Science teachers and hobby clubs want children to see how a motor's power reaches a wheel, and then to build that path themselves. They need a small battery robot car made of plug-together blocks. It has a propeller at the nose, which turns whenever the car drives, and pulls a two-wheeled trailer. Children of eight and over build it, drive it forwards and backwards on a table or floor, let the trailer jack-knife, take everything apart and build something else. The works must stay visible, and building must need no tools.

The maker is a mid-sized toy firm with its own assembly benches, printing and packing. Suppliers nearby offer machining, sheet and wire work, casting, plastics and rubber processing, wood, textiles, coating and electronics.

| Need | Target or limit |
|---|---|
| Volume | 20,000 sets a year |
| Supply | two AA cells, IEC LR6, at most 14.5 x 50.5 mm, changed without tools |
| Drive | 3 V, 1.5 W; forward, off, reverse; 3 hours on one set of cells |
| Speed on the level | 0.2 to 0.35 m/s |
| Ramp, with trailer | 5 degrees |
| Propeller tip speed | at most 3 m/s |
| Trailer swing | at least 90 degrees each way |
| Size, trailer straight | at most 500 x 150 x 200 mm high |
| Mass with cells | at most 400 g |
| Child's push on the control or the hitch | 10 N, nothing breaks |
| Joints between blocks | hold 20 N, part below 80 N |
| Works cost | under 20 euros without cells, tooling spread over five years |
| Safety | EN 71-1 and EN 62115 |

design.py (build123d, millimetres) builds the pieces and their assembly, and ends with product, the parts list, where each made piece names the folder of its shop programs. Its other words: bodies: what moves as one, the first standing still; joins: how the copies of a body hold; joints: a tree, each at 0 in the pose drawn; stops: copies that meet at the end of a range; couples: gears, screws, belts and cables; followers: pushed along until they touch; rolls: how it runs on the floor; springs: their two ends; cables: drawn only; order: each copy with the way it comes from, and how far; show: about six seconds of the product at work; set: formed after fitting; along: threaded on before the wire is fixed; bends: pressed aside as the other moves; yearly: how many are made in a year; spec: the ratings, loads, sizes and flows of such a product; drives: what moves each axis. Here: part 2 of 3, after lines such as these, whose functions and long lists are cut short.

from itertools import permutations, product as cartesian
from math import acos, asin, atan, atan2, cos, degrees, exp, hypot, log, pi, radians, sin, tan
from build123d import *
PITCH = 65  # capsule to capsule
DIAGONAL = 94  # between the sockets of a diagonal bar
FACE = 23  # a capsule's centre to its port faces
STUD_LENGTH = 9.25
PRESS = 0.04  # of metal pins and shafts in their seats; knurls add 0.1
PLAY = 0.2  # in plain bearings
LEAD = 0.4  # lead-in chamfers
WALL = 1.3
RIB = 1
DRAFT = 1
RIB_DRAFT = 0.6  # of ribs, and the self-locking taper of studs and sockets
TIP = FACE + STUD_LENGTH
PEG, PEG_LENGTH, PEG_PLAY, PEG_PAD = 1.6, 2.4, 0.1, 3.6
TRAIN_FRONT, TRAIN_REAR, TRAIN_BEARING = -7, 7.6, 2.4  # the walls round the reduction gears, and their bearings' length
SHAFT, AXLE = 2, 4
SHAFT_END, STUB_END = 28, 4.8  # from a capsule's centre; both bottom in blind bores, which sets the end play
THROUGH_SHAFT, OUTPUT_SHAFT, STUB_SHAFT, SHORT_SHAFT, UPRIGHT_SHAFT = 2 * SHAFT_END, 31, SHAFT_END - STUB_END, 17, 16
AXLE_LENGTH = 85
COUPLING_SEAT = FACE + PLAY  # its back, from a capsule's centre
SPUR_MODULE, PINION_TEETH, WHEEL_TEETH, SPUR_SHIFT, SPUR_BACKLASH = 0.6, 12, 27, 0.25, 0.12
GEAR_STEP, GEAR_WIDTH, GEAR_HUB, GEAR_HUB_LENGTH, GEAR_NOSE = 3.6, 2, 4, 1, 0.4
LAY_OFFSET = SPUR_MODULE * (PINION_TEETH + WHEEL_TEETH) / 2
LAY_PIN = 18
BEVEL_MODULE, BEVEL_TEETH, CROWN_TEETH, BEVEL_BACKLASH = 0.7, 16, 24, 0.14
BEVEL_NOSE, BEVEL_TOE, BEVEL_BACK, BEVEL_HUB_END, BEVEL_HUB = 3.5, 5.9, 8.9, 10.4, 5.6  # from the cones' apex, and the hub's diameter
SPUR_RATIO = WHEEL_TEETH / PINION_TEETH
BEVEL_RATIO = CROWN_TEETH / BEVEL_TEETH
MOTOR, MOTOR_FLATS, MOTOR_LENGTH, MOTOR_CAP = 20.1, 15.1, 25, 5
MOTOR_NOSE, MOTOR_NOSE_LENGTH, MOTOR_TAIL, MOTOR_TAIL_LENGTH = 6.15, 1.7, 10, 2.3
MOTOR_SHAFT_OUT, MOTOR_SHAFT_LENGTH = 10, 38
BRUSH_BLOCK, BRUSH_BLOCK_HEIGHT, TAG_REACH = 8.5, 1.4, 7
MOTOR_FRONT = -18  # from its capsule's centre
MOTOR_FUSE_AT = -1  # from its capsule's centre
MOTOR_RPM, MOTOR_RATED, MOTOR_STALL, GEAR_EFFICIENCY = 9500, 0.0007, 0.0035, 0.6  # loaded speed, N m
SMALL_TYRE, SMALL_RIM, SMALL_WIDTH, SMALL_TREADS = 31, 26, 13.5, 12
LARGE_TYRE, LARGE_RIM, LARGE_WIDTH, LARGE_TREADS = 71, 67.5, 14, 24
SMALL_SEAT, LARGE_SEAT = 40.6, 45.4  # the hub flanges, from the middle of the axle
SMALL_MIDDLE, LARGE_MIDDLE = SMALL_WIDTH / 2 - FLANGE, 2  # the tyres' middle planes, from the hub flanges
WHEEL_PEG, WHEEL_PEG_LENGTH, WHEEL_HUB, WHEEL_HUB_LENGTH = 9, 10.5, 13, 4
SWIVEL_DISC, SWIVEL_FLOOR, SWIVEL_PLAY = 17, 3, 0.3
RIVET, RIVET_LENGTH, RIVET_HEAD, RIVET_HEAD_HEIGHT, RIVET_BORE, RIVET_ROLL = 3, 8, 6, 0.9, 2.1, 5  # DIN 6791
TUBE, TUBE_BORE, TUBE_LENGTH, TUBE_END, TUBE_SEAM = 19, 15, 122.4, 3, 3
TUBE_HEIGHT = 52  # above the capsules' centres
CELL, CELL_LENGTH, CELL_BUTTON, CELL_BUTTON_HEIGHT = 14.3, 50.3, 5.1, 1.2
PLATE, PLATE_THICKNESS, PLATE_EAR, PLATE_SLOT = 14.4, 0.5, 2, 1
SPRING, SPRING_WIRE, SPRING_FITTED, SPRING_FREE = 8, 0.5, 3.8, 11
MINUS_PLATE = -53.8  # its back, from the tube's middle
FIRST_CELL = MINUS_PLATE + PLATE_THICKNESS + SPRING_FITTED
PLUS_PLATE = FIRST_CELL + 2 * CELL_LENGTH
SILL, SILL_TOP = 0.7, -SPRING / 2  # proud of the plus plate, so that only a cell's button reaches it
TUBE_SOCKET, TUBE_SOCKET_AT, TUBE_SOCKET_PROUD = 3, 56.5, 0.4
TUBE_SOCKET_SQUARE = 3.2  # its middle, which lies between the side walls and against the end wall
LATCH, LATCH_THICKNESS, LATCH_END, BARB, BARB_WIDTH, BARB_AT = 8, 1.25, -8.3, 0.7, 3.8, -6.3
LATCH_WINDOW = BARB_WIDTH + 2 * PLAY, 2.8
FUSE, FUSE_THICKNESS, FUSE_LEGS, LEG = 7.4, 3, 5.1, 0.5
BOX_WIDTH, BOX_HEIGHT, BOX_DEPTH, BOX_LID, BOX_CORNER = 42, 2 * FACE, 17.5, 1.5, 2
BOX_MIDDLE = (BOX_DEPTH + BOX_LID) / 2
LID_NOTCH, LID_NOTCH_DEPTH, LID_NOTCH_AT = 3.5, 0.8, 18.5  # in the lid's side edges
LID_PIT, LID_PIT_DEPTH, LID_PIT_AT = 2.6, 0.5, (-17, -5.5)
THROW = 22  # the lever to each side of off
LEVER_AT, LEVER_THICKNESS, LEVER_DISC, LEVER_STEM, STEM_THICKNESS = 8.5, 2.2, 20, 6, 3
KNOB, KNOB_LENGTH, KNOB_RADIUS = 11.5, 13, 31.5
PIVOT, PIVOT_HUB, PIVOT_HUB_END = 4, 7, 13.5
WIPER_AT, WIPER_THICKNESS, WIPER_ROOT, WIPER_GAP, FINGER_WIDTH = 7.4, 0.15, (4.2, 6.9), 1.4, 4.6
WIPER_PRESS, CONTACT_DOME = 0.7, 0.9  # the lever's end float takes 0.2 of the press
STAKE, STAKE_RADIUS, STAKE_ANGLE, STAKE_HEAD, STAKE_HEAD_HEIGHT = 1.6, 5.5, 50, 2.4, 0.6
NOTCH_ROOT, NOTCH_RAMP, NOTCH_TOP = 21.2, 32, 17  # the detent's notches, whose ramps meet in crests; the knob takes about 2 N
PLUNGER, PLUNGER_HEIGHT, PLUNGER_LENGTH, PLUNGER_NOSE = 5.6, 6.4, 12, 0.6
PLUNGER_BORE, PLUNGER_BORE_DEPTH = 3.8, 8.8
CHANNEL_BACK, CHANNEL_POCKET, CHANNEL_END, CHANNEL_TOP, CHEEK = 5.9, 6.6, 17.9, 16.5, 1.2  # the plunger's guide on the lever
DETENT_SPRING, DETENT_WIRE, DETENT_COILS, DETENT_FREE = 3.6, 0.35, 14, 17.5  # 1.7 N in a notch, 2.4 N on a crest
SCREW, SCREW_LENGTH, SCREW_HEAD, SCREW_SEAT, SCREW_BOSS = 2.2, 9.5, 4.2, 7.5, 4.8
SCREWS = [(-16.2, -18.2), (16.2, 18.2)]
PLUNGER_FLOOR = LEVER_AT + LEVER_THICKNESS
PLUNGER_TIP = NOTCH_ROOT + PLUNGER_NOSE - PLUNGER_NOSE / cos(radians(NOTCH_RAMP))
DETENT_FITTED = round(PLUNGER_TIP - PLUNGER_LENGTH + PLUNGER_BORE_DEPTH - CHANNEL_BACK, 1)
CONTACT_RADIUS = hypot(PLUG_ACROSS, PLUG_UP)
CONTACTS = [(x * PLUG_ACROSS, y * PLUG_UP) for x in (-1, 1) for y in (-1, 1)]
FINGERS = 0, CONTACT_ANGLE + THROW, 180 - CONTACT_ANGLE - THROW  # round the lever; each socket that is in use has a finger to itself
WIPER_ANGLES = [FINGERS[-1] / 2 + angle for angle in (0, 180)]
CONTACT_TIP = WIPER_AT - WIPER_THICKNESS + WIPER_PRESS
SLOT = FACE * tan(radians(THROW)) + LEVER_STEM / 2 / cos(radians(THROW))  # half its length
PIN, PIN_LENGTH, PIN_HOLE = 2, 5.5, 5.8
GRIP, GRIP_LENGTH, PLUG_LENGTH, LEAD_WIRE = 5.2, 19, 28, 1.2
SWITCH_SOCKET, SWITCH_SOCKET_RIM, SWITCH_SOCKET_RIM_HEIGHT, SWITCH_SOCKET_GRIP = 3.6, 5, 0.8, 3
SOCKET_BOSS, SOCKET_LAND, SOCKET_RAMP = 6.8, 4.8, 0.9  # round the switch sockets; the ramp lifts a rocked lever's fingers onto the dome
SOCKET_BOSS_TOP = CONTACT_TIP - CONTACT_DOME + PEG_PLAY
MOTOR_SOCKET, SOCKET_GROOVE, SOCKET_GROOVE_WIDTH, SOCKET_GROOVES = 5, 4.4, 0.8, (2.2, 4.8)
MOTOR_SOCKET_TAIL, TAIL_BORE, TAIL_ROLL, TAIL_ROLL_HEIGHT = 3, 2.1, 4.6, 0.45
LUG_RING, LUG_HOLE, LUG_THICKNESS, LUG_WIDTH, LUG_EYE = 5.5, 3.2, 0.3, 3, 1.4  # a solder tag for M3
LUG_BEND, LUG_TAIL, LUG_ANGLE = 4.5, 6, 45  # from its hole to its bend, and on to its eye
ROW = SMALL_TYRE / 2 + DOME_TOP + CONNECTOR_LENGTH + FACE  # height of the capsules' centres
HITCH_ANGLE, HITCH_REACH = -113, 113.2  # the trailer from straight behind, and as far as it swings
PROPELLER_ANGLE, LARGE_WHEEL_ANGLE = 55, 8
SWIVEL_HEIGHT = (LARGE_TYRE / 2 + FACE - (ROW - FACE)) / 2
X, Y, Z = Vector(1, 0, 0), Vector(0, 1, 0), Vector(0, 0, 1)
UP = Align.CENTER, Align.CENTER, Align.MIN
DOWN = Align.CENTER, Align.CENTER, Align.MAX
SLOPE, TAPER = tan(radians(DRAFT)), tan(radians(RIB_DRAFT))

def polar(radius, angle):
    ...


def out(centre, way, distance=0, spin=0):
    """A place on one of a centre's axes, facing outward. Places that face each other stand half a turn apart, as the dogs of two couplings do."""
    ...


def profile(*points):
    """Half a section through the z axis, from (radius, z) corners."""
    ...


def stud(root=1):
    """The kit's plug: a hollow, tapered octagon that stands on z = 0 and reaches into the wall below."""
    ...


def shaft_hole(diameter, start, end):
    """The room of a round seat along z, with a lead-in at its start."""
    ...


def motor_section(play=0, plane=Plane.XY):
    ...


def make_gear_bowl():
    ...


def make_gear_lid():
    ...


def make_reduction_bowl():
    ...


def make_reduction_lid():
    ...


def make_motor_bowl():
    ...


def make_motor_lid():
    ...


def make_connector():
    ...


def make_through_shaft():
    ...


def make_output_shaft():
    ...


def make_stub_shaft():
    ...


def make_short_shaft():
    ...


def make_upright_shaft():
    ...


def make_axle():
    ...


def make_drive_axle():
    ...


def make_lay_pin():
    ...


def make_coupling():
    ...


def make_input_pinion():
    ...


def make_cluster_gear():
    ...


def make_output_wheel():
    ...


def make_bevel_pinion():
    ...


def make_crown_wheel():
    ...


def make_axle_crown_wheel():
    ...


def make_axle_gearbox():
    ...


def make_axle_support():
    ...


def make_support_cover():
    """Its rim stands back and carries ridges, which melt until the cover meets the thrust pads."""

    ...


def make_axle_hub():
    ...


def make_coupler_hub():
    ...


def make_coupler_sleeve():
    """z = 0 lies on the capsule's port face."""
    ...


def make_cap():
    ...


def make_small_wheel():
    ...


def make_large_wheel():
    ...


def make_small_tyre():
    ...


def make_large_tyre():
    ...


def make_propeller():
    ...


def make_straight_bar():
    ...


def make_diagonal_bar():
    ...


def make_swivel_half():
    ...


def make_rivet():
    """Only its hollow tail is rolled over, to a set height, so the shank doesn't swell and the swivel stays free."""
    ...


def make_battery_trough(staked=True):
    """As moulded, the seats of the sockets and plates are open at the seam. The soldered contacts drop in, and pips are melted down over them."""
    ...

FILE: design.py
def make_battery_lid():
    with BuildPart() as part:
        Cylinder(TUBE / 2, TUBE_LENGTH, rotation=(0, 90, 0))
        split(bisect_by=Plane.XY.offset(TUBE_SEAM))
        with BuildSketch(Plane.XY.offset(TUBE_SEAM)):
            Rectangle(TUBE_LENGTH, 2 * TUBE)
        extrude(amount=TUBE, taper=DRAFT, mode=Mode.INTERSECT)
        add(Pos(0, 0, TUBE_BORE / 2) * stud(root=TUBE_SEAM))
        with BuildPart(mode=Mode.SUBTRACT):
            Cylinder(TUBE_BORE / 2, TUBE_LENGTH, rotation=(0, 90, 0))
            with BuildSketch(Plane.XY.offset(TUBE_SEAM)):
                Rectangle(TUBE_LENGTH - 2 * LATCH_THICKNESS - 2 * PLAY, 2 * TUBE)
            extrude(amount=TUBE, taper=DRAFT, mode=Mode.INTERSECT)
        with BuildSketch(Plane.XY.offset(TUBE_SEAM)):  # latches
            with GridLocations(TUBE_LENGTH - LATCH_THICKNESS - PLAY / 2, 1, 2, 1):
                Rectangle(LATCH_THICKNESS + PLAY / 2, LATCH)
        extrude(amount=LATCH_END - TUBE_SEAM, taper=RIB_DRAFT)
        with Locations((0, 0, BARB_AT - PEG_PLAY / 2)):
            Box(2 * TUBE_LENGTH, *LATCH_WINDOW, align=UP, mode=Mode.SUBTRACT)
    return part.part


def make_cell_plate():
    with BuildPart() as part:
        with BuildSketch() as outline:
            Circle(PLATE / 2)
            with Locations((0, SILL_TOP + PEG_PLAY)):
                Rectangle(TUBE, TUBE, align=(Align.CENTER, Align.MAX), mode=Mode.SUBTRACT)
            Rectangle(TUBE - 1.4, PLATE_EAR, align=(Align.CENTER, Align.MIN))
            fillet(outline.vertices(), 0.3)
        extrude(amount=PLATE_THICKNESS)
    return part.part


def coil(diameter, wire, length):
    with BuildPart() as part:
        Cylinder(diameter / 2, length, align=UP)
        Cylinder(diameter / 2 - wire, length, align=UP, mode=Mode.SUBTRACT)
    return part.part


def make_cell_spring():
    return coil(SPRING, SPRING_WIRE, SPRING_FITTED)


def make_battery_socket():
    """It takes a plug from either side. Its square middle can neither turn nor be pulled through the side walls."""
    end = TUBE / 2 + TUBE_SOCKET_PROUD
    with BuildPart() as part:
        Cylinder(TUBE_SOCKET / 2, 2 * end)
        Box(TUBE_SOCKET_SQUARE, TUBE_SOCKET_SQUARE, TUBE_BORE - PLAY)
        for side in (1, -1):
            add(shaft_hole(PIN, side * end, side * (end - PIN_HOLE)), mode=Mode.SUBTRACT)
    return part.part


def make_cell():
    shoulder = CELL_LENGTH - CELL_BUTTON_HEIGHT
    with BuildPart() as part:
        revolve(profile((0, 0), (CELL / 2 - LEAD, 0), (CELL / 2, 0.5), (CELL / 2, shoulder - 0.5), (CELL / 2 - LEAD, shoulder),
                        (CELL_BUTTON / 2, shoulder), (CELL_BUTTON / 2, CELL_LENGTH), (0, CELL_LENGTH)))
    return part.part


def make_fuse():
    """A disc across x, with one leg bent to the plate and one to the socket; x = 0 is the plate's back."""
    room = TUBE_SOCKET_AT - PLUS_PLATE - PLATE_THICKNESS
    middle, top = (room - TUBE_SOCKET_SQUARE / 2) / 2, (TUBE_SOCKET_SQUARE + LEG) / 2
    with BuildPart() as part:
        with Locations((middle, 0, -3.2)):
            Cylinder(FUSE / 2, FUSE_THICKNESS, rotation=(0, 90, 0))
        fillet(part.edges().filter_by(GeomType.CIRCLE), 0.7)
        for y, start, end in ((-FUSE_LEGS / 2, 0, middle + LEG / 2), (FUSE_LEGS / 2, middle - LEG / 2, room + 1)):
            with Locations((middle, y, top)):
                Cylinder(LEG / 2 - 0.02, 5, align=DOWN)
            with Locations(((start + end) / 2, y, top)):
                Cylinder(LEG / 2, end - start, rotation=(0, 90, 0))
    return part.part


# Switch box

SLOT_SIDES = LEVER_AT - 0.3, LEVER_AT + STEM_THICKNESS + 0.3
SIDE_STUDS = [Plane((side * BOX_WIDTH / 2, 0, BOX_MIDDLE), (0, 0, 1), (side, 0, 0)) for side in (1, -1)] + [
    Plane((0, -FACE, BOX_MIDDLE), (0, 0, 1), (0, -1, 0))]


def box_outline(inset, z):
    with BuildSketch(Plane.XY.offset(z)) as sketch:
        RectangleRounded(BOX_WIDTH - 2 * inset, BOX_HEIGHT - 2 * inset, max(BOX_CORNER - inset, 0.8))
    return sketch.sketch


def lever_slot():
    """In the top wall, open toward the lid."""
    (low, high), wider = SLOT_SIDES, 4 * SLOPE * (BOX_DEPTH - SLOT_SIDES[1])
    with BuildSketch(Plane.XZ.offset(-FACE - 1)) as sketch:
        Polygon((-SLOT, low), (SLOT, low), (SLOT, high), (SLOT + wider, BOX_DEPTH), (-SLOT - wider, BOX_DEPTH), (-SLOT, high), align=None)
    return sketch.sketch


def ramp(angle):
    """A point of the detent's ramps, so many degrees to one side of off. They rise equally steeply all along."""
    from_notch = min(abs(angle), THROW - abs(angle))
    return polar(NOTCH_ROOT * exp(-tan(radians(NOTCH_RAMP)) * radians(from_notch)), 270 + angle)


def make_switch_case():
    with BuildPart() as room:
        extrude(box_outline(WALL, BOX_DEPTH), WALL - BOX_DEPTH, taper=DRAFT)
        with BuildSketch(Plane.XY.offset(SCREW_SEAT + WALL)):  # screw wells
            with Locations(*[(x * 1.12, y * 1.11) for x, y in SCREWS]):
                RectangleRounded(11.2, 11.2, 3.6)
        extrude(amount=-BOX_DEPTH, taper=-DRAFT, mode=Mode.SUBTRACT)
        with Locations(*[(x, y, SOCKET_BOSS_TOP - SOCKET_RAMP) for x, y in CONTACTS]):  # socket bosses, which end in a ramp for the wipers
            Cone(SOCKET_BOSS / 2, SOCKET_LAND / 2 + SOCKET_RAMP, SOCKET_BOSS_TOP - SOCKET_RAMP, align=DOWN, mode=Mode.SUBTRACT)
            Cone(SOCKET_LAND / 2 + SOCKET_RAMP, SOCKET_LAND / 2, SOCKET_RAMP, align=UP, mode=Mode.SUBTRACT)
        Cone(PIVOT / 2 + 0.1, PIVOT / 2 - PLAY / 2, BOX_DEPTH - 1.5, align=UP, mode=Mode.SUBTRACT)  # pivot post
        for angle in (0, 90):
            with BuildSketch(Plane.XY.offset(WIPER_AT - PLAY)):
                Rectangle(PIVOT_HUB + 0.6, RIB, rotation=angle)
            extrude(amount=-WIPER_AT, taper=-RIB_DRAFT, mode=Mode.SUBTRACT)
        with BuildSketch(Plane((0, SLOPE * PLUNGER_FLOOR, 0))):  # two teeth, which part the detent's three notches
            with BuildLine():
                corners = -THROW - 2, -THROW / 2, 0, THROW / 2, THROW + 2
                for start, end in zip(corners, corners[1:]):
                    ThreePointArc(ramp(start), ramp((start + end) / 2), ramp(end))
                x, y = ramp(corners[-1])
                Polyline((x, y), (x + FACE + y, -FACE), (-x - FACE - y, -FACE), (-x, y))
            make_face()
        extrude(amount=NOTCH_TOP, dir=(0, -SLOPE, 1), mode=Mode.SUBTRACT)
    with BuildPart() as part:
        extrude(box_outline(0, BOX_DEPTH), -BOX_DEPTH, taper=DRAFT)
        fillet(part.edges().group_by(Axis.Z)[0], 1)
        for plane in SIDE_STUDS:
            add(plane * stud())
        add(room.part, mode=Mode.SUBTRACT)
        extrude(lever_slot(), WALL + 1.5, mode=Mode.SUBTRACT)
        for x, y in CONTACTS:
            add(Pos(x, y) * shaft_hole(SWITCH_SOCKET - PRESS, SWITCH_SOCKET_RIM_HEIGHT, LEVER_AT), mode=Mode.SUBTRACT)
            with Locations((x, y)):
                Cone(SWITCH_SOCKET_RIM / 2 + PLAY, SWITCH_SOCKET_RIM / 2 + PEG_PLAY, SWITCH_SOCKET_RIM_HEIGHT, align=UP, mode=Mode.SUBTRACT)
            with Locations((x, y, SOCKET_BOSS_TOP)):  # past its grip the socket stands clear
                Cone((SWITCH_SOCKET + PEG_PLAY) / 2, (SWITCH_SOCKET + PLAY) / 2, SOCKET_BOSS_TOP - SWITCH_SOCKET_RIM_HEIGHT - SWITCH_SOCKET_GRIP,
                     align=DOWN, mode=Mode.SUBTRACT)
        with Locations(*SCREWS):
            Cone(SCREW_HEAD / 2 + 0.4, SCREW_HEAD / 2 + 0.25, SCREW_SEAT, align=UP, mode=Mode.SUBTRACT)
            Cylinder(SCREW / 2 + PLAY, SCREW_SEAT + WALL, align=UP, mode=Mode.SUBTRACT)
    return part.part


def make_switch_lid():
    with BuildPart() as part:
        extrude(box_outline(0, BOX_DEPTH), BOX_LID, taper=DRAFT)
        fillet(part.edges().group_by(Axis.Z)[-1], 0.8)
        add(Pos(0, 0, BOX_DEPTH + BOX_LID) * stud())
        with Locations((0, 0, BOX_DEPTH)):
            with GridLocations(BOX_WIDTH, 2 * LID_NOTCH_AT, 2, 2):
                Box(2 * LID_NOTCH_DEPTH, LID_NOTCH, BOX_LID, align=UP, mode=Mode.SUBTRACT)
        with Locations((*LID_PIT_AT, BOX_DEPTH + BOX_LID)):
            Cone(LID_PIT / 2 - PLAY, LID_PIT / 2, LID_PIT_DEPTH, align=DOWN, mode=Mode.SUBTRACT)
        extrude(box_outline(WALL + PLAY / 2 + 0.03, BOX_DEPTH), -1.5)  # a lip that locates it
        extrude(box_outline(WALL + PLAY / 2 + RIB, BOX_DEPTH), -1.5, mode=Mode.SUBTRACT)
        with Locations((0, -FACE, BOX_DEPTH)):  # it is broken for the detent
            Box(2 * (ramp(THROW)[0] + PLUNGER - WALL), FACE, 1.5, align=DOWN, mode=Mode.SUBTRACT)
        with BuildSketch(Plane.XY.offset(BOX_DEPTH)):  # the tongue beside the lever's slot
            with Locations((0, FACE - (WALL + LEAD) / 2)):
                Rectangle(2 * SLOT, WALL + LEAD)
        extrude(amount=SLOT_SIDES[1] - BOX_DEPTH, taper=DRAFT)
        with Locations((0, 0, BOX_DEPTH)):
            Cone(PIVOT_HUB / 2, PIVOT_HUB / 2 + 0.1, BOX_DEPTH - PIVOT_HUB_END - PLAY, align=DOWN)
            Cone(PIVOT / 2 + PLAY / 2, PIVOT / 2, BOX_DEPTH - PIVOT_HUB_END, align=DOWN, mode=Mode.SUBTRACT)
            with Locations(*SCREWS):
                Cone(SCREW_BOSS / 2, SCREW_BOSS / 2 + 0.1, BOX_DEPTH - SCREW_SEAT - WALL, align=DOWN)
                Cone(0.4 * SCREW + 0.05, 0.4 * SCREW - 0.05, BOX_DEPTH - SCREW_SEAT, align=DOWN, mode=Mode.SUBTRACT)
    return part.part


def make_switch_lever(staked=True):
    """At off, with the knob toward +y. As moulded, the wipers' studs are plain pins."""
    with BuildPart() as part:
        with BuildSketch(Plane.XY.offset(LEVER_AT)):
            Circle(LEVER_DISC / 2)
        extrude(amount=LEVER_THICKNESS)
        with BuildSketch(Plane.XY.offset(LEVER_AT)):  # a channel for the detent's plunger, with a pocket for its spring
            with Locations((0, CHEEK - CHANNEL_BACK)):
                Rectangle(PLUNGER + PLAY + 2 * CHEEK, CHANNEL_END - CHANNEL_BACK + CHEEK, align=(Align.CENTER, Align.MAX))
        extrude(amount=CHANNEL_TOP - LEVER_AT, taper=RIB_DRAFT)
        for width, start in ((PLUNGER + PLAY, CHANNEL_POCKET), (PLUNGER_BORE, CHANNEL_BACK)):
            with BuildSketch(Plane.XY.offset(PLUNGER_FLOOR)):
                with Locations((0, -start)):
                    Rectangle(width, FACE, align=(Align.CENTER, Align.MAX))
            extrude(amount=CHANNEL_TOP, taper=-RIB_DRAFT, mode=Mode.SUBTRACT)
        with BuildSketch(Plane.XY.offset(LEVER_AT)):
            Rectangle(LEVER_STEM, KNOB_RADIUS, align=(Align.CENTER, Align.MIN))
        extrude(amount=STEM_THICKNESS, taper=RIB_DRAFT)
        with Locations((0, 0, LEVER_AT)):
            Cone(PIVOT_HUB / 2 + 0.1, PIVOT_HUB / 2, PIVOT_HUB_END - LEVER_AT, align=UP)
            Cone(WIPER_ROOT[1], WIPER_ROOT[1] + 0.1, LEVER_AT - WIPER_AT, align=DOWN)  # a pad that leaves the fingers room to bend
        Cylinder(PIVOT / 2 + PLAY / 2, PITCH, mode=Mode.SUBTRACT)
        with BuildPart(mode=Mode.PRIVATE) as knob:
            low, high = BOX_MIDDLE - KNOB_LENGTH / 2, BOX_MIDDLE + KNOB_LENGTH / 2
            revolve(profile((0, low), (KNOB / 2 - 0.1, low), (KNOB / 2, LEVER_AT), (KNOB / 2 - 0.1, high), (0, high)))
            fillet(knob.edges().filter_by(GeomType.CIRCLE).sort_by(Axis.Z)[::2], 1.2)
        add(Pos(0, KNOB_RADIUS) * knob.part)
        with Locations((0, KNOB_RADIUS, low)):  # cored from the plug side
            Cone(KNOB / 2 - 2, KNOB / 2 - 2.2, KNOB_LENGTH - 2, align=UP, mode=Mode.SUBTRACT)
        with Locations(*[(*polar(STAKE_RADIUS, angle + side * STAKE_ANGLE), WIPER_AT) for angle in WIPER_ANGLES for side in (1, -1)]):
            if staked:
                Cylinder(STAKE / 2, WIPER_THICKNESS, align=DOWN)
                with Locations((0, 0, -WIPER_THICKNESS)):
                    Cylinder(STAKE_HEAD / 2, STAKE_HEAD_HEIGHT, align=DOWN)
            else:
                Cylinder(STAKE / 2, WIPER_THICKNESS + STAKE_HEAD_HEIGHT * (STAKE_HEAD / STAKE) ** 2, align=DOWN)
    return part.part


def make_wiper():
    """Half a ring with three fingers."""
    inner, outer = WIPER_ROOT
    with BuildPart() as part:
        with BuildSketch() as outline:
            Circle(outer)
            for angle in FINGERS:
                Rectangle(CONTACT_RADIUS + 1.4, FINGER_WIDTH, rotation=angle - WIPER_ANGLES[0], align=(Align.MIN, Align.CENTER))
            fillet(outline.vertices().filter_by(lambda v: hypot(v.X, v.Y) > CONTACT_RADIUS), 0.8)
            fillet(outline.vertices().filter_by(lambda v: abs(hypot(v.X, v.Y) - outer) < 0.01 and v.X > outer / 2 and abs(v.Y) > 1), 0.3)
            Circle(inner, mode=Mode.SUBTRACT)
            with Locations((WIPER_GAP / 2, 0)):
                Rectangle(PITCH, PITCH, align=(Align.MIN, Align.CENTER), mode=Mode.INTERSECT)
            with PolarLocations(STAKE_RADIUS, 2, -STAKE_ANGLE, 4 * STAKE_ANGLE):
                Circle((STAKE + PEG_PLAY) / 2, mode=Mode.SUBTRACT)
        extrude(amount=WIPER_THICKNESS)
    return part.part


def make_detent_plunger():
    """Its open back lies on z = 0; its nose is a square wedge with a round edge."""
    apex = PLUNGER_LENGTH + PLUNGER_NOSE * (1 / cos(pi / 4) - 1)
    with BuildPart() as part:
        with BuildSketch():
            Rectangle(PLUNGER, PLUNGER_HEIGHT)
        extrude(amount=apex, taper=RIB_DRAFT)
        with BuildSketch(Plane.XZ) as wedge:
            Polygon((-apex, 0), (apex, 0), (0, apex), align=None)
            fillet(wedge.vertices().sort_by(Axis.Y)[-1], PLUNGER_NOSE)
        extrude(amount=PLUNGER_HEIGHT, both=True, mode=Mode.INTERSECT)
        Cone(PLUNGER_BORE / 2 + TAPER * PLUNGER_BORE_DEPTH, PLUNGER_BORE / 2, PLUNGER_BORE_DEPTH, align=UP, mode=Mode.SUBTRACT)
    return part.part


def make_detent_spring():
    return coil(DETENT_SPRING, DETENT_WIRE, DETENT_FITTED)


def make_screw():
    with BuildPart() as part:
        revolve(profile((0, -SCREW_LENGTH), (0.2, -SCREW_LENGTH), (SCREW / 2, 0.8 * SCREW - SCREW_LENGTH), (SCREW / 2, 0), (SCREW_HEAD / 2, 0),
                        (SCREW_HEAD / 2, 1.05), (1.4, 1.8), (0, 1.8)))
        with Locations((0, 0, 1.8)):
            Box(2.2, 0.5, 1, align=DOWN, mode=Mode.SUBTRACT)
            Box(0.5, 2.2, 1, align=DOWN, mode=Mode.SUBTRACT)
    return part.part


# Sockets and plugs; a socket's mouth lies on z = 0 and its pin hole runs toward +z

SOCKET_MOUTH = [(0, PIN_HOLE), (PIN / 2, PIN_HOLE), (PIN / 2, PLAY), (PIN / 2 + PLAY, 0)]
SWITCH_SOCKET_PROFILE = [*SOCKET_MOUTH, (SWITCH_SOCKET_RIM / 2, 0), (SWITCH_SOCKET_RIM / 2, SWITCH_SOCKET_RIM_HEIGHT),
                         (SWITCH_SOCKET / 2, SWITCH_SOCKET_RIM_HEIGHT), (SWITCH_SOCKET / 2, CONTACT_TIP - CONTACT_DOME)]
CONTACT_BALL = ((SWITCH_SOCKET / 2) ** 2 + CONTACT_DOME**2) / (2 * CONTACT_DOME)  # the radius of its domed tip


def motor_socket_profile(rolled):
    """Its hollow tail is rolled over a solder tag inside the shell; as headed, the tail is straight."""
    tail, bore, seat = MOTOR_SOCKET_TAIL / 2, TAIL_BORE / 2, STUD_LENGTH + WALL + LUG_THICKNESS
    end = seat + TAIL_ROLL_HEIGHT * (1 if rolled else (TAIL_ROLL**2 - TAIL_BORE**2) / (MOTOR_SOCKET_TAIL**2 - TAIL_BORE**2))
    rim = [(tail, seat), (TAIL_ROLL / 2, seat), (TAIL_ROLL / 2, end)] if rolled else [(tail, end)]
    return [*SOCKET_MOUTH, (MOTOR_SOCKET / 2 - PLAY, 0), (MOTOR_SOCKET / 2, PLAY), (MOTOR_SOCKET / 2, STUD_LENGTH), (tail, STUD_LENGTH), *rim,
            (bore, end), (bore, seat - LUG_THICKNESS), (0, seat - LUG_THICKNESS)]


def make_switch_socket():
    with BuildPart() as part:
        with BuildSketch(Plane.XZ):
            with BuildLine():
                Polyline((0, CONTACT_TIP), *SWITCH_SOCKET_PROFILE)
                RadiusArc(SWITCH_SOCKET_PROFILE[-1], (0, CONTACT_TIP), -CONTACT_BALL)
            make_face()
        revolve()
    return part.part


def make_motor_socket(rolled=True):
    with BuildPart() as part:
        revolve(profile(*motor_socket_profile(rolled)))
        for z in SOCKET_GROOVES:
            revolve(profile((SOCKET_GROOVE / 2, z), (MOTOR_SOCKET, z), (MOTOR_SOCKET, z + SOCKET_GROOVE_WIDTH), (SOCKET_GROOVE / 2, z + SOCKET_GROOVE_WIDTH)),
                    mode=Mode.SUBTRACT)
    return part.part


LUG_TAIL_PLACE = Location((LUG_BEND, 0, LUG_THICKNESS / 2), (0, -LUG_ANGLE, 0))


def make_solder_tag():
    with BuildPart() as part:
        with BuildSketch():
            Circle(LUG_RING / 2)
            Rectangle(LUG_BEND, LUG_WIDTH, align=(Align.MIN, Align.CENTER))
            Circle(LUG_HOLE / 2, mode=Mode.SUBTRACT)
        extrude(amount=LUG_THICKNESS)
        with Locations(LUG_TAIL_PLACE):
            Cylinder(LUG_THICKNESS / 2, LUG_WIDTH, rotation=(90, 0, 0))
        with BuildSketch(Plane(LUG_TAIL_PLACE)):
            Rectangle(LUG_TAIL, LUG_WIDTH, align=(Align.MIN, Align.CENTER))
            with Locations((LUG_TAIL, 0)):
                Circle(LUG_WIDTH / 2)
                Circle(LUG_EYE / 2, mode=Mode.SUBTRACT)
        extrude(amount=LUG_THICKNESS / 2, both=True)
    return part.part


def make_plug():
    pin = (PIN + PRESS) / 2
    with BuildPart() as part:
        revolve(profile((0, PIN_LENGTH), (PIN / 2 - LEAD, PIN_LENGTH), (pin, PIN_LENGTH - LEAD), (pin, 0), (GRIP / 2, 0), (GRIP / 2, -GRIP_LENGTH),
                        (GRIP / 2 - LEAD, -GRIP_LENGTH - LEAD), (1.5, -PLUG_LENGTH), (0, -PLUG_LENGTH)))
        for k in range(3):  # grooves of the strain relief
            z = -GRIP_LENGTH - 1.4 - 2.4 * k
            revolve(profile((1.2, z), (GRIP, z), (GRIP, z - 1), (1.2, z - 1)), mode=Mode.SUBTRACT)
    return part.part


# Motor; its shaft points along +z from the front face, and its tags lie toward +y

TAG = (TAG_REACH - 1.2, MOTOR_FLATS / 2 + BRUSH_BLOCK_HEIGHT, MOTOR_CAP / 2 - MOTOR_LENGTH)  # the middle of a tag's outer face


def make_motor():
    with BuildPart() as part:
        extrude(motor_section(), -MOTOR_LENGTH)
        fillet(part.edges().group_by(Axis.Z)[-1], 0.7)
        Cylinder(MOTOR_NOSE / 2, MOTOR_NOSE_LENGTH, align=UP)
        with Locations((0, 0, -MOTOR_LENGTH)):
            Cylinder(MOTOR_TAIL / 2, MOTOR_TAIL_LENGTH, align=DOWN)
            with GridLocations(MOTOR, 1, 2, 1):  # crimps of the end cap
                Box(2, 2, MOTOR_CAP + 1, align=UP, mode=Mode.SUBTRACT)
        with Locations((0, TAG[1], TAG[2])):
            Box(BRUSH_BLOCK, BRUSH_BLOCK_HEIGHT + 1, MOTOR_CAP, align=(Align.CENTER, Align.MAX, Align.CENTER))
            Box(2 * TAG_REACH, 0.3, 2.4, align=(Align.CENTER, Align.MAX, Align.CENTER))
        Cylinder(SHAFT / 2 + 0.02, PITCH, mode=Mode.SUBTRACT)
    return part.part


def make_motor_shaft():
    with BuildPart() as part:
        with Locations((0, 0, MOTOR_SHAFT_OUT)):
            Cylinder(SHAFT / 2, MOTOR_SHAFT_LENGTH, align=DOWN)
        chamfer(part.edges().filter_by(GeomType.CIRCLE), SHAFT / 10)
    return part.part


def make_capacitor():
    """A disc that lies on y = 0, with its legs back to the motor's tags."""
    reach = 5.5
    with BuildPart() as part:
        with Locations((0, LEG / 2, reach)):
            Cylinder(2.3, 2, rotation=(90, 0, 0))
        fillet(part.edges().filter_by(GeomType.CIRCLE), 0.7)
        with Locations((0, LEG / 2, reach)):
            Cylinder(LEG / 2 - 0.02, 2 * (TAG[0] - 0.7), rotation=(0, 90, 0))
        with Locations((TAG[0] - 0.7, LEG / 2, -1), (0.7 - TAG[0], LEG / 2, -1)):
            Cylinder(LEG / 2, reach + 1 + LEG, align=UP)
    return part.part


def make_motor_fuse():
    """A disc that lies on z = 0, with its legs toward +x."""
    with BuildPart() as part:
        Cylinder(FUSE / 2, FUSE_THICKNESS, align=UP)
        fillet(part.edges().filter_by(GeomType.CIRCLE), 0.7)
        with Locations(*[(0, side * FUSE_LEGS / 2, FUSE_THICKNESS / 2) for side in (1, -1)]):
            Cylinder(LEG / 2, FUSE, rotation=(0, 90, 0), align=UP)
    return part.part


# Places

A, B, C = (Vector(x, 0, ROW) for x in (-PITCH, 0, PITCH))
FRONT, REAR = (Vector(x, 0, SMALL_TYRE / 2) for x in (-PITCH, PITCH))
HITCH = Vector(PITCH + DIAGONAL, 0, ROW - FACE + SWIVEL_HEIGHT)
TRAIL = X.rotate(Axis.Z, HITCH_ANGLE)
TRAILER_AXIS = Y.rotate(Axis.Z, HITCH_ANGLE)
D = Vector(HITCH.X, 0, LARGE_TYRE / 2) + TRAIL * DIAGONAL
LAY = B + Z * LAY_OFFSET
BATTERY = (A + B) / 2 + Z * TUBE_HEIGHT
BOX = Plane(C + Z * PITCH - X * BOX_MIDDLE, Y, X).location
LEVER = BOX * Rot(0, 0, -THROW)
DETENT = LEVER * Plane((0, 0, PLUNGER_FLOOR + PLUNGER_HEIGHT / 2), X, -Y).location
MOTOR_PLACE = Plane(C + X * MOTOR_FRONT, -Y, -X).location
MOTOR_FUSE_PLACE = Plane(C + X * MOTOR_FUSE_AT - Z * MOTOR_FLATS / 2, X, -Z).location


def half(centre, axis, pole):
    return Plane(centre, axis, pole).location


def spur_angles():
    """How far each gear of the reduction is turned from the lay side, so that its teeth stand in its neighbour's gaps."""
    angles = [0]
    for stage in range(4):
        toward = 180 * (stage % 2)
        angles.append(toward + 180 + (180 - PINION_TEETH * (angles[-1] - toward)) / WHEEL_TEETH)
    return angles


def spur(centre, stage):
    start = TRAIN_REAR - PLAY - GEAR_STEP * max(stage - 1, 0)
    return Plane(centre + X * start, Z, -X).location * Rot(0, 0, spur_angles()[stage])


def bevel(centre, axis, toward, spin=0):
    return Plane(centre, toward, axis).location * Rot(0, 0, spin)


GAP = 180 / CROWN_TEETH  # turns a crown wheel's gap to the pinion's tooth
SMALL_WHEELS = [out(centre, way, SMALL_SEAT) for centre in (FRONT, REAR) for way in (-Y, Y)]
COUPLERS = [(A, -X, 180 - PROPELLER_ANGLE), (D, -TRAILER_AXIS, 45 - LARGE_WHEEL_ANGLE), (D, TRAILER_AXIS, LARGE_WHEEL_ANGLE)]
CREAM_PORTS = [(B, -X), (A, X), (A, -X), (A, Z), (A, -Z), (A - Z * PITCH, Z), (D, -TRAILER_AXIS), (D, TRAILER_AXIS)]
COUPLER_HUBS = [out(centre, way, LARGE_SEAT, spin) for centre, way, spin in COUPLERS]
BATTERY_SOCKETS = [out(BATTERY + X * side * TUBE_SOCKET_AT, -Y, -TUBE / 2 - TUBE_SOCKET_PROUD) for side in (-1, 1)]
MOTOR_SOCKETS = [out(C, -way, -TIP) for way in (X, Y)]
SOLDER_TAGS = [Plane(C + X * (FACE - WALL), Y, -X).location * Rot(0, -DRAFT, 0), Plane(C + Y * (FACE - WALL), Z, -Y).location]
SWITCH_SOCKETS = [BOX * Pos(x, y) for x, y in CONTACTS]

if __name__ == "__main__":
    gear_bowl, gear_lid, connector = make_gear_bowl(), make_gear_lid(), make_connector()
    coupling, cluster_gear, bevel_pinion, crown = make_coupling(), make_cluster_gear(), make_bevel_pinion(), make_crown_wheel()
    through_shaft, stub_shaft, short_shaft = make_through_shaft(), make_stub_shaft(), make_short_shaft()
    cover, axle_hub, coupler_hub, sleeve, cap = make_support_cover(), make_axle_hub(), make_coupler_hub(), make_coupler_sleeve(), make_cap()
    small_wheel, small_tyre, large_wheel, large_tyre = make_small_wheel(), make_small_tyre(), make_large_wheel(), make_large_tyre()
    straight_bar, diagonal_bar, swivel_half = make_straight_bar(), make_diagonal_bar(), make_swivel_half()
    cell, cell_plate = make_cell(), make_cell_plate()
    battery_socket, motor_socket, switch_socket = make_battery_socket(), make_motor_socket(), make_switch_socket()
    wiper, screw, plug, solder_tag = make_wiper(), make_screw(), make_plug(), make_solder_tag()
    assembly = Compound(children=[
        *[place * gear_bowl for place in (half(A, X, Y), half(D, TRAILER_AXIS, -TRAIL))],  # Gear bowl
        *[place * gear_lid for place in (half(A, X, -Y), half(D, TRAILER_AXIS, TRAIL))],  # Gear lid
        half(B, X, Y) * make_reduction_bowl(),  # Reduction bowl-1
        half(B, X, -Y) * make_reduction_lid(),  # Reduction lid-1
        half(C, X, Y) * make_motor_bowl(),  # Motor bowl-1
        half(C, X, -Y) * make_motor_lid(),  # Motor lid-1
        *[out(centre, way, PITCH / 2) * connector for centre, way in ((A, X), (B, X), (A, -Z), (A, Z), (B, Z), (C, Z))],  # Connector
        *[out((B + C) / 2, way, FACE) * straight_bar for way in (-Y, Y)],  # Straight bar
        MOTOR_PLACE * make_motor(),  # Motor-1
        MOTOR_PLACE * make_motor_shaft(),  # Motor shaft-1
        MOTOR_PLACE * Pos(0, TAG[1], TAG[2]) * make_capacitor(),  # Capacitor-1
        MOTOR_FUSE_PLACE * make_motor_fuse(),  # Motor fuse-1
        *[place * motor_socket for place in MOTOR_SOCKETS],  # Motor socket
        *[place * solder_tag for place in SOLDER_TAGS],  # Solder tag
        *[out(centre, way, COUPLING_SEAT) * coupling for centre, way in ((C, -X), (B, X))],  # Grey coupling
        *[out(centre, way, COUPLING_SEAT) * coupling for centre, way in CREAM_PORTS],  # Cream coupling
        *[out(centre + way * PITCH, -way, COUPLING_SEAT) * coupling for centre, way, _ in COUPLERS],  # Cream coupling
        *[out(centre, way, STUB_END) * stub_shaft for centre, way in ((B, X), (A, Z), (A, -Z))],  # Stub shaft
        out(B, -X, SHAFT_END - OUTPUT_SHAFT) * make_output_shaft(),  # Output shaft-1
        *[out(centre, way, -SHAFT_END) * through_shaft for centre, way in ((A, X), (D, TRAILER_AXIS))],  # Through shaft
        *[out(centre, way, PITCH - SHAFT_END) * short_shaft for centre, way, _ in COUPLERS],  # Short shaft

        out(FRONT, Z, BEVEL_NOSE) * make_upright_shaft(),  # Upright shaft-1
        out(LAY, X, (TRAIN_FRONT + TRAIN_REAR - LAY_PIN) / 2) * make_lay_pin(),  # Lay pin-1
        spur(B, 0) * make_input_pinion(),  # Input pinion-1
        *[spur(centre, stage) * cluster_gear for centre, stage in ((LAY, 1), (B, 2), (LAY, 3))],  # Cluster gear
        spur(B, 4) * make_output_wheel(),  # Output wheel-1
        *[place * bevel_pinion for place in (bevel(A, X, Z), bevel(FRONT, Z, Y))],  # Bevel pinion
        *[bevel(A, way, X, GAP) * crown for way in (Z, -Z)],  # Crown wheel
        bevel(FRONT, Y, Z, GAP) * make_axle_crown_wheel(),  # Axle crown wheel-1
        Pos(FRONT) * make_axle_gearbox(),  # Axle gearbox-1
        Pos(REAR) * make_axle_support(),  # Axle support-1
        *[Pos(centre) * cover for centre in (FRONT, REAR)],  # Support cover
        out(FRONT, Y, -AXLE_LENGTH / 2) * make_drive_axle(),  # Drive axle-1
        out(REAR, Y, -AXLE_LENGTH / 2) * make_axle(),  # Axle-1
        *[place * axle_hub for place in SMALL_WHEELS],  # Axle hub
        *[place * small_wheel for place in SMALL_WHEELS],  # Small wheel
        *[place * Pos(0, 0, SMALL_MIDDLE) * small_tyre for place in SMALL_WHEELS],  # Small tyre
        *[out(centre, way, FACE) * sleeve for centre, way, _ in COUPLERS],  # Coupler sleeve
        *[place * coupler_hub for place in COUPLER_HUBS],  # Coupler hub
        COUPLER_HUBS[0] * make_propeller(),  # Propeller-1
        *[place * large_wheel for place in COUPLER_HUBS[1:]],  # Large wheel
        *[place * Pos(0, 0, LARGE_MIDDLE) * large_tyre for place in COUPLER_HUBS[1:]],  # Large tyre
        *[place * Pos(0, 0, WHEEL_HUB_LENGTH) * cap for place in SMALL_WHEELS + COUPLER_HUBS],  # Cap
        Pos(C + X * DIAGONAL / 2 - Z * PITCH / 2) * diagonal_bar,  # Diagonal bar-1
        Plane(D - TRAIL * DIAGONAL / 2 + Z * PITCH / 2, TRAIL, Z).location * diagonal_bar,  # Diagonal bar-2
        *[place * swivel_half for place in (out(HITCH, -Z), out(HITCH, Z, 0, HITCH_ANGLE))],  # Swivel half
        out(HITCH, Z, SWIVEL_FLOOR + SWIVEL_PLAY / 2) * make_rivet(),  # Rivet-1
        Pos(BATTERY) * make_battery_trough(),  # Battery trough-1
        Pos(BATTERY) * make_battery_lid(),  # Battery lid-1
        *[out(BATTERY, X, x) * cell_plate for x in (MINUS_PLATE, PLUS_PLATE)],  # Cell plate
        out(BATTERY, X, MINUS_PLATE + PLATE_THICKNESS) * make_cell_spring(),  # Cell spring-1
        *[out(BATTERY, X, FIRST_CELL + k * CELL_LENGTH) * cell for k in range(2)],  # Cell
        *[place * Pos(0, 0, TUBE / 2 + TUBE_SOCKET_PROUD) * battery_socket for place in BATTERY_SOCKETS],  # Battery socket
        Pos(BATTERY + X * (PLUS_PLATE + PLATE_THICKNESS)) * make_fuse(),  # Fuse-1
        BOX * make_switch_case(),  # Switch case-1
        BOX * make_switch_lid(),  # Switch lid-1
        LEVER * make_switch_lever(),  # Switch lever-1
        *[LEVER * Rot(0, 0, angle) * Pos(0, 0, WIPER_AT - WIPER_THICKNESS) * wiper for angle in WIPER_ANGLES],  # Wiper
        DETENT * Pos(0, 0, PLUNGER_TIP - PLUNGER_LENGTH) * make_detent_plunger(),  # Detent plunger-1
        DETENT * Pos(0, 0, CHANNEL_BACK) * make_detent_spring(),  # Detent spring-1
        *[place * switch_socket for place in SWITCH_SOCKETS],  # Switch socket
        *[BOX * Pos(x, y, SCREW_SEAT) * Rot(180, 0, 0) * screw for x, y in SCREWS],  # Screw
        *[place * plug for place in SWITCH_SOCKETS + BATTERY_SOCKETS + MOTOR_SOCKETS],  # Plug
    ])


def copies(name, *numbers):
    return [f"{name}-{number}" for number in numbers]


def made(name, material, finish, **more):
    return {name: {"folder": name.lower().replace(" ", "_"), "material": material, "finish": finish, **more}}


def pairs(first, others, how="press"):
    return [[first, other, how] for other in others]


def put(names, way=None, travel=40):
    names = [names] if isinstance(names, str) else names
    return {"put": names, "from": way, "travel": travel} if way else {"put": names}


def group(name, *steps):
    return {"group": name, "steps": list(steps)}


def wheel_steps(hub, wheel, tyre, cap, way):
    return [put(hub, way, 20), put(wheel, way, 25), put(tyre, way, 25), put(cap, way, 20)]


def coupler_steps(number, coupling, way):
    return [group(f"spindle {number}", put(f"Short shaft-{number}"), put(f"Cream coupling-{coupling}", -way, 15)),
            group(f"coupler {number}", put(f"Coupler sleeve-{number}"), put(f"@spindle {number}", -way, 35), put(f"Coupler hub-{number}", way, 20))]


def hinge(name, on, at, axis, **more):
    return {"name": name, "type": "hinge", "on": on, "moves": name, "at": at, "axis": axis, **more}


def mesh(follows, drive, ratio, *between):
    return {"follows": follows, "drive": drive, "ratio": ratio, "between": list(between)}


def wire(diameter, finish, points, first=None, last=None):
    """A lead through points of the chassis; it leaves and arrives along first and last."""
    points = [Vector(point) for point in points]
    ways = [(points[min(k + 1, len(points) - 1)] - points[max(k - 1, 0)]).normalized() for k in range(len(points))]
    ways[0], ways[-1] = first or ways[0], last or ways[-1]
    return {"d": diameter, "finish": finish, "through": [["chassis", point, way] for point, way in zip(points, ways)]}


def lead(finish, start, points, end):
    tails = [(place * Pos(0, 0, -PLUG_LENGTH)).position for place in (start, end)]
    return wire(LEAD_WIRE, finish, [tails[0], *points, tails[1]], -start.z_axis.direction, end.z_axis.direction)


def towing(turns):
    start = radians(-HITCH_ANGLE)
    angle = 2 * atan(tan(start / 2) * exp(-turns * pi * SMALL_TYRE / DIAGONAL))
    rolled = DIAGONAL * log(sin(angle) / sin(start))
    return {"move": {"front wheels": -360 * turns, "hitch": round(degrees(start - angle), 1), "trailer wheels": round(degrees(2 * rolled / LARGE_TYRE))},
            "seconds": 0.8, "steady": True}


CLEAR, BLACK, GREY, CREAM = "clear", "#1d1d20 plastic", "#626266 plastic", "#e9e2c8 plastic"
ACETAL, SHAFT_STEEL = "acetal (POM)", "cold-heading steel C10C"
MOTOR_NAME = "brushed toy motor, frame 130 with side tags and knurled shaft end, 3 V 1.5 W, 12000 rpm"
TOTAL_RATIO = SPUR_RATIO**4 * BEVEL_RATIO**2
HITCH_RANGE = [round(side * HITCH_REACH - HITCH_ANGLE, 1) for side in (-1, 1)]  # the swivel has no stop: the trailer's wheels meet the rear tyres
TAGS = [(MOTOR_PLACE * Pos(side * (TAG_REACH - 0.4), TAG[1], TAG[2])).position for side in (1, -1)]
EYES = [(place * LUG_TAIL_PLACE * Pos(LUG_TAIL, 0, 0)).position for place in SOLDER_TAGS]
FUSE_ENDS = [(MOTOR_FUSE_PLACE * Pos(FUSE, side * FUSE_LEGS / 2, FUSE_THICKNESS / 2)).position for side in (1, -1)]
SPRING_ENDS = [(DETENT * Pos(0, 0, CHANNEL_BACK + z)).position for z in (0, DETENT_FITTED)]
DETENT_WAY = DETENT.z_axis.direction

product = {
    "name": "IQ KEY capsule toy robot car with propeller and trailer",
    "yearly": 20000,
    "pieces": {
        **{name: entry for piece in ("Gear bowl", "Gear lid", "Reduction bowl", "Reduction lid", "Motor bowl", "Motor lid", "Connector",
                                     "Axle gearbox", "Axle support", "Support cover", "Coupler sleeve", "Swivel half", "Battery lid")
           for name, entry in made(piece, "ABS", CLEAR).items()},
        **made("Battery trough", "ABS", CLEAR, set=True),
        **made("Straight bar", "ABS", BLACK),
        **made("Diagonal bar", "ABS", "#e8641b plastic"),
        **made("Small wheel", "ABS", GREY),
        **made("Large wheel", "ABS", GREY),
        **made("Small tyre", "TPE", "#a3202f plastic"),
        **made("Large tyre", "TPE", "#a3202f plastic"),
        **made("Propeller", "PP", GREY),
        **made("Axle hub", ACETAL, BLACK),
        **made("Coupler hub", ACETAL, BLACK),
        **made("Cap", ACETAL, BLACK),
        **made("Grey coupling", ACETAL, "#98989b plastic", folder="coupling"),
        **made("Cream coupling", ACETAL, CREAM, folder="coupling"),
        **made("Input pinion", "PA6", "#98989b plastic"),
        **made("Cluster gear", ACETAL, "#98989b plastic"),
        **made("Output wheel", "PA6", CREAM),
        **made("Bevel pinion", "PA6", "#98989b plastic"),
        **made("Crown wheel", ACETAL, "#98989b plastic"),
        **made("Axle crown wheel", ACETAL, CREAM),
        **made("Through shaft", SHAFT_STEEL, "nickel steel"),
        **made("Output shaft", SHAFT_STEEL, "nickel steel"),
        **made("Stub shaft", SHAFT_STEEL, "nickel steel"),
        **made("Short shaft", SHAFT_STEEL, "nickel steel"),
        **made("Upright shaft", SHAFT_STEEL, "nickel steel"),
        **made("Drive axle", SHAFT_STEEL, "zinc steel"),
        **made("Axle", SHAFT_STEEL, "zinc steel"),
        **made("Switch case", "ABS", "#4a4a4e plastic"),
        **made("Switch lid", "ABS", "#4a4a4e plastic"),
        **made("Switch lever", ACETAL, "#2c2c2f plastic", set=True),
        **made("Wiper", "phosphor bronze", "phosphor bronze", flexible=True),
        **made("Detent plunger", "PA6", CREAM),
        **made("Detent spring", "spring steel", "nickel steel"),
        **made("Switch socket", "brass C260", "nickel"),
        **made("Motor socket", "brass C260", "nickel", set=True),
        **made("Battery socket", "brass C260", "nickel"),
        **made("Cell plate", "brass C260", "nickel"),
        **made("Cell spring", "spring steel", "nickel steel"),
        "Motor": {"bought": MOTOR_NAME, "material": "steel", "finish": "zinc steel", "grams": 16.1},
        "Motor shaft": {"bought": MOTOR_NAME, "material": "steel", "finish": "steel", "grams": 0.9},
        "Capacitor": {"bought": "ceramic disc capacitor 100 nF 50 V", "material": "ceramic", "finish": "#b9772e plastic", "grams": 0.1},
        "Fuse": {"bought": "resettable PTC fuse 0.9 A 30 V, trips at 1.8 A, radial leads", "material": "epoxy", "finish": "#d8b23a plastic", "grams": 0.2},
        "Motor fuse": {"bought": "resettable PTC fuse 0.5 A 60 V, trips at 1 A cold, radial leads", "material": "epoxy", "finish": "#d8b23a plastic", "grams": 0.2},
        "Solder tag": {"bought": "solder tag M3, tail bent up 45 deg", "material": "brass, tinned", "finish": "tinned", "grams": 0.105},
        "Cell": {"bought": "CELL AA", "finish": "#e4e2dc paint", "grams": 23},
        "Plug": {"bought": "2 mm sprung pin plug, moulded on its lead", "material": "PVC", "finish": BLACK, "grams": 0.8},
        "Lay pin": {"bought": f"ISO2338 {SHAFT}x{LAY_PIN}"},
        "Rivet": {"bought": f"semi-tubular rivet DIN 6791 {RIVET} x {RIVET_LENGTH}", "material": "steel", "finish": "zinc steel", "grams": 0.6, "set": True},
        "Screw": {"bought": f"TAPPING {SCREW}x{SCREW_LENGTH}"},
    },
    "bodies": {
        "chassis": ["Motor bowl-1"],
        "motor": ["Motor shaft-1", *copies("Grey coupling", 1, 2), "Stub shaft-1", "Input pinion-1"],
        "first gear": ["Cluster gear-1"],
        "second gear": ["Cluster gear-2"],
        "third gear": ["Cluster gear-3"],
        "propeller": ["Output wheel-1", "Output shaft-1", *copies("Cream coupling", 1, 2, 3, 9), "Through shaft-1", "Bevel pinion-1",
                      "Short shaft-1", "Coupler hub-1", "Propeller-1", "Cap-5"],
        "upper shaft": ["Crown wheel-1", "Stub shaft-2", "Cream coupling-4"],
        "lower shaft": ["Crown wheel-2", "Stub shaft-3", *copies("Cream coupling", 5, 6), "Upright shaft-1", "Bevel pinion-2"],
        "front wheels": ["Drive axle-1", "Axle crown wheel-1", *[f"{name}-{k}" for name in ("Axle hub", "Small wheel", "Small tyre", "Cap") for k in (1, 2)]],
        "rear wheels": ["Axle-1", *[f"{name}-{k}" for name in ("Axle hub", "Small wheel", "Small tyre", "Cap") for k in (3, 4)]],
        "hitch": ["Diagonal bar-2", "Swivel half-2", "Gear bowl-2", "Gear lid-2", *copies("Coupler sleeve", 2, 3)],
        "trailer wheels": ["Through shaft-2", *copies("Cream coupling", 7, 8, 10, 11), *copies("Short shaft", 2, 3), *copies("Coupler hub", 2, 3),
                           *copies("Large wheel", 1, 2), *copies("Large tyre", 1, 2), *copies("Cap", 6, 7)],
        "switch": ["Switch lever-1", *copies("Wiper", 1, 2), "Detent spring-1"],
        "detent": ["Detent plunger-1"],
    },
    "joins": [
        # Ultrasonic welds; the ridges of the lids and covers stand as moulded, with the tips that melt
        *[[f"{kind} bowl-{k}", f"{kind} lid-{k}", "weld"] for kind, k in (("Gear", 1), ("Gear", 2), ("Reduction", 1), ("Motor", 1))],
        ["Axle gearbox-1", "Support cover-1", "weld"], ["Axle support-1", "Support cover-2", "weld"],
        # The kit's studs and sockets, which a hand pushes together and pulls apart again
        *pairs("Gear bowl-1", [*copies("Connector", 1, 3, 4), "Coupler sleeve-1"]),
        *pairs("Reduction bowl-1", [*copies("Connector", 1, 2, 5), "Straight bar-2"]),
        *pairs("Motor bowl-1", [*copies("Connector", 2, 6), "Straight bar-2", "Diagonal bar-1"]),
        *pairs("Gear bowl-2", [*copies("Coupler sleeve", 2, 3), "Diagonal bar-2"]),
        *pairs("Straight bar-1", ["Reduction lid-1", "Motor lid-1"]),
        *pairs("Battery trough-1", copies("Connector", 4, 5)),
        ["Axle gearbox-1", "Connector-3", "press"], ["Axle support-1", "Diagonal bar-1", "press"], ["Switch case-1", "Connector-6", "press"],
        *[[f"Diagonal bar-{k}", f"Swivel half-{k}", "press"] for k in (1, 2)],
        *pairs("Switch case-1", copies("Switch socket", 1, 2, 3, 4)),
        *pairs("Motor shaft-1", ["Grey coupling-1"]),
        *pairs("Stub shaft-1", ["Grey coupling-2", "Input pinion-1"]),
        *pairs("Stub shaft-2", ["Cream coupling-4", "Crown wheel-1"]),
        *pairs("Stub shaft-3", ["Cream coupling-5", "Crown wheel-2"]),
        *pairs("Output shaft-1", ["Cream coupling-1", "Output wheel-1"]),
        *pairs("Through shaft-1", [*copies("Cream coupling", 2, 3), "Bevel pinion-1"]),
        *pairs("Through shaft-2", copies("Cream coupling", 7, 8)),
        *[join for k in (1, 2, 3) for join in pairs(f"Short shaft-{k}", [f"Cream coupling-{8 + k}", f"Coupler hub-{k}"])],
        *pairs("Upright shaft-1", ["Cream coupling-6", "Bevel pinion-2"]),
        *pairs("Drive axle-1", ["Axle crown wheel-1", *copies("Axle hub", 1, 2)]),
        *pairs("Axle-1", copies("Axle hub", 3, 4)),
        # The caps push on the hubs' octagons by hand, and keep the wheels and the propeller on
        *[[hub, f"Cap-{k + 1}", "press"] for k, hub in enumerate(copies("Axle hub", 1, 2, 3, 4) + copies("Coupler hub", 1, 2, 3))],
        # The tyres are stretched over the rims' ridges rather than pressed
        *[[f"{size} wheel-{k + 1}", f"{size} tyre-{k + 1}", "press"] for size, count in (("Small", 4), ("Large", 2)) for k in range(count)],
        # The plugs hold by the spring of their pins and pull out by hand
        *[[holder, f"Plug-{k + 1}", "press"]
          for k, holder in enumerate(copies("Switch socket", 1, 2, 3, 4) + copies("Battery socket", 1, 2) + copies("Motor socket", 1, 2))],
        # The motor sockets' tails are rolled over their tags; the trough's pips and the lever's studs are melted down over the contacts
        *[join for k in (1, 2) for join in pairs(f"Motor socket-{k}", ["Motor bowl-1", f"Solder tag-{k}"], "stake")],
        *pairs("Battery trough-1", copies("Battery socket", 1, 2) + copies("Cell plate", 1, 2), "stake"),
        *pairs("Switch lever-1", copies("Wiper", 1, 2), "stake"),
        *pairs("Fuse-1", ["Cell plate-2", "Battery socket-2"], "solder"),
        ["Cell spring-1", "Cell plate-1", "solder"], ["Capacitor-1", "Motor-1", "solder"], ["Motor fuse-1", "Motor-1", "glue"],
        ["Battery lid-1", "Battery trough-1", "snap"],
    ],
    "joints": [
        hinge("front wheels", "chassis", FRONT, Y),
        hinge("lower shaft", "chassis", A, Z),
        hinge("propeller", "chassis", A, X),
        hinge("upper shaft", "chassis", A, Z),
        hinge("third gear", "chassis", LAY, X),
        hinge("second gear", "chassis", B, X),
        hinge("first gear", "chassis", LAY, X),
        hinge("motor", "chassis", C, X),
        # The rivet keeps the swivel's two discs together, with 0.3 of end play
        hinge("hitch", "chassis", HITCH, Z, range=HITCH_RANGE),
        hinge("trailer wheels", "hitch", D, TRAILER_AXIS),
        hinge("rear wheels", "chassis", REAR, Y),
        # Backward, off and forward
        hinge("switch", "chassis", C + Z * PITCH, X, range=[0, 2 * THROW], holds_by=["Detent plunger-1", "Switch case-1"]),
        {"name": "detent", "type": "slide", "on": "switch", "moves": "detent", "at": SPRING_ENDS[1], "axis": DETENT_WAY, "range": [-2.5, 0]},
    ],
    "stops": [
        {"joint": "hitch", "at": HITCH_RANGE[0], "between": ["Large wheel-1", "Small tyre-3"]},
        {"joint": "hitch", "at": HITCH_RANGE[1], "between": ["Large wheel-2", "Small tyre-4"]},
        {"joint": "switch", "at": 0, "between": ["Switch lever-1", "Switch case-1"]},
        {"joint": "switch", "at": 2 * THROW, "between": ["Switch lever-1", "Switch case-1"]},
    ],
    "followers": [{"joint": "detent", "between": ["Detent plunger-1", "Switch case-1"], "toward": 1}],
    "couples": [
        mesh("lower shaft", "front wheels", -BEVEL_RATIO, "Bevel pinion-2", "Axle crown wheel-1"),
        mesh("propeller", "lower shaft", BEVEL_RATIO, "Bevel pinion-1", "Crown wheel-2"),
        mesh("upper shaft", "propeller", -1 / BEVEL_RATIO, "Crown wheel-1", "Bevel pinion-1"),
        mesh("third gear", "propeller", -SPUR_RATIO, "Cluster gear-3", "Output wheel-1"),
        mesh("second gear", "third gear", -SPUR_RATIO, "Cluster gear-2", "Cluster gear-3"),
        mesh("first gear", "second gear", -SPUR_RATIO, "Cluster gear-1", "Cluster gear-2"),
        mesh("motor", "first gear", -SPUR_RATIO, "Input pinion-1", "Cluster gear-1"),
    ],
    # The peak is that of a full 3 V; through the cells' and the fuses' resistance it is two thirds of this, and the tyres slip long before
    "drives": [{"joint": "front wheels", "by": ["Motor-1", "Motor shaft-1"], "rated": round(MOTOR_RATED * TOTAL_RATIO * GEAR_EFFICIENCY, 3),
                "peak": round(MOTOR_STALL * TOTAL_RATIO * GEAR_EFFICIENCY, 3), "speed": round(6 * MOTOR_RPM / TOTAL_RATIO), "brake": False}],
    "rolls": {"along": X, "wheels": [["front wheels", *copies("Small tyre", 1, 2)], ["rear wheels", *copies("Small tyre", 3, 4)]], "driven_by": "front wheels"},
    "springs": [{"copy": "Cell spring-1", "from": ["chassis", BATTERY + X * (FIRST_CELL - SPRING_FITTED)], "to": ["chassis", BATTERY + X * FIRST_CELL]},
                {"copy": "Detent spring-1", "from": ["switch", SPRING_ENDS[0]], "to": ["detent", SPRING_ENDS[1]]}],
    "bends": [[f"Wiper-{w}", f"Switch socket-{k}"] for w, sockets in ((1, (2, 3, 4)), (2, (1, 2, 3))) for k in sockets],
    # One rail: two LR6 cells in series, 3 V, through a resettable fuse of 0.9 A against shorted leads. The motor takes 0.3 A at work and 1.05 A stalled.
    # A second fuse is glued on the motor's can. The can's warmth lowers its trip current, so it also cuts a stall on tired cells, at about 60 C.
    # Minus: spring, plate, link wire, front battery socket, black lead, switch socket 1. Plus: plate, fuse, rear battery socket, red lead, switch socket 4.
    # The wipers bridge these to sockets 2 and 3, either way round; at off they reach neither, which stops the motor.
    # Socket 2: black lead, rear motor socket, solder tag, wire, motor fuse, wire, motor tag.
    # Socket 3: red lead, side motor socket, solder tag, wire, other motor tag. No sensors.
    "cables": [
        lead("black rubber", BATTERY_SOCKETS[0], [(-82, 45, 124), (-62, 39, 128), (-38, 30, 135), (-18, 18, 136), (-1, 4, 137),
                                                  (13, -10, 135)], SWITCH_SOCKETS[0]),
        lead("#7a1f2b plastic", BATTERY_SOCKETS[1], [(22, 45, 117), (23, 42, 96), (37, 38, 86), (53, 37, 85), (69, 34, 90), (80, 30, 100),
                                                     (86, 27, 117), (84, 27, 133), (74, 29, 146), (58, 30, 149), (36, 28, 146),
                                                     (20, 26, 148)], SWITCH_SOCKETS[3]),
        lead("black rubber", MOTOR_SOCKETS[0], [(133, 0, 79), (141, 0, 91), (144, 2, 101), (138, 5, 106), (126, 10, 108), (108, 18, 114),
                                                (92, 26, 102), (74, 38, 84), (55, 41, 79), (38, 41, 81), (25, 34, 91), (17, 24, 108),
                                                (12, 17, 130), (11, 2, 141), (16, -11, 144)], SWITCH_SOCKETS[1]),
        lead("#7a1f2b plastic", MOTOR_SOCKETS[1], [(68, 68, 82), (63, 53, 102), (66, 41, 121), (76, 34, 135), (86, 31, 141), (95, 30, 129),
                                                   (93, 34, 107), (85, 39, 94), (71, 45, 83), (55, 47, 80), (42, 45, 85), (31, 36, 97),
                                                   (19, 24, 112), (18, 16, 126)], SWITCH_SOCKETS[2]),
        wire(0.8, "black rubber", [TAGS[0], C + (4.5, -11, 5), C + (4.5, -11.5, -3), C + (6, -7, -9), FUSE_ENDS[0]]),
        wire(0.8, "black rubber", [FUSE_ENDS[1], C + (11, 5, -8), C + (15, 8, -4), EYES[0]]),
        wire(0.8, "#b0202a plastic", [TAGS[1], C + (4, 11, 10), C + (1.5, 15, 10), EYES[1]]),
        wire(LEG, "tin", [BATTERY + (MINUS_PLATE, 0, TUBE_SOCKET_SQUARE / 2), BATTERY + (-TUBE_SOCKET_AT, 0, TUBE_SOCKET_SQUARE / 2)]),
    ],
    # No iron touches metal that sits in plastic: the battery contacts and the solder tags' wires are soldered before they are fitted.
    # Gears and couplings are pressed on with an anvil behind the gear or shaft, never against a housing's wall.
    # Shafts, gears and the detent are greased before each lid goes on; the steps name only the pieces
    "order": [
        group("motor unit", put(["Motor-1", "Motor shaft-1"]), put("Capacitor-1", Z, 10), put("Motor fuse-1", -Z, 10)),
        group("motor capsule", put("Motor bowl-1"), put("Solder tag-2", -Y, 30), put("Motor socket-2", Y, 20),
              {"put": ["Solder tag-1"], "path": [-X * 3, -Y * 20]}, put("Motor socket-1", X, 20),
              {"put": ["@motor unit"], "path": [X * 7, -Y * 35]}, put("Grey coupling-1", -X, 15), put("Motor lid-1", -Y)),
        group("input set", put("Stub shaft-1"), put("Grey coupling-2", X, 15)),
        group("output set", put("Output shaft-1"), put("Cream coupling-1", -X, 15)),
        group("lay set", put("Lay pin-1"), put("Cluster gear-1", X, 15), put("Cluster gear-3", -X, 15)),
        group("reduction capsule", put("Reduction bowl-1"), put("@lay set", -Y, 25),
              {"put": ["Input pinion-1"], "path": [-Z * 6, -Y * 30]}, put("@input set", X, 35),
              *[{"put": [gear], "path": [-Z * 6, -Y * 30]} for gear in ("Cluster gear-2", "Output wheel-1")],
              put("@output set", -X, 45), put("Reduction lid-1", -Y)),
        group("upper set", put("Stub shaft-2"), put("Cream coupling-4", Z, 15)),
        group("lower set", put("Stub shaft-3"), put("Cream coupling-5", -Z, 15)),
        group("line set", put("Through shaft-1"), put("Cream coupling-3", -X, 15)),
        group("crown capsule", put("Gear bowl-1"), put(copies("Crown wheel", 1, 2), -Y, 25), put("@upper set", Z, 35), put("@lower set", -Z, 35),
              {"put": ["Bevel pinion-1"], "path": [X * 5, -Y * 25]}, put("@line set", -X, 70), put("Cream coupling-2", X, 15), put("Gear lid-1", -Y)),
        group("upright set", put("Upright shaft-1"), put("Bevel pinion-2", Z, 20)),
        group("front axle", put("Drive axle-1"), put("Axle crown wheel-1", Y, 50)),
        group("front unit", put("Axle gearbox-1"), put("@upright set", -Z), put("Cream coupling-6", Z, 15), put("@front axle", -Z, 25),
              put("Support cover-1", -Z, 15),
              *[step for k, way in ((1, -Y), (2, Y)) for step in wheel_steps(f"Axle hub-{k}", f"Small wheel-{k}", f"Small tyre-{k}", f"Cap-{k}", way)]),
        group("rear unit", put("Axle support-1"), put("Axle-1", -Z, 25), put("Support cover-2", -Z, 15),
              *[step for k, way in ((3, -Y), (4, Y)) for step in wheel_steps(f"Axle hub-{k}", f"Small wheel-{k}", f"Small tyre-{k}", f"Cap-{k}", way)]),
        *[step for k, (_, way, _) in enumerate(COUPLERS) for step in coupler_steps(k + 1, k + 9, way)],
        group("trailer shaft", put("Through shaft-2"), put("Cream coupling-7", -TRAILER_AXIS, 15)),
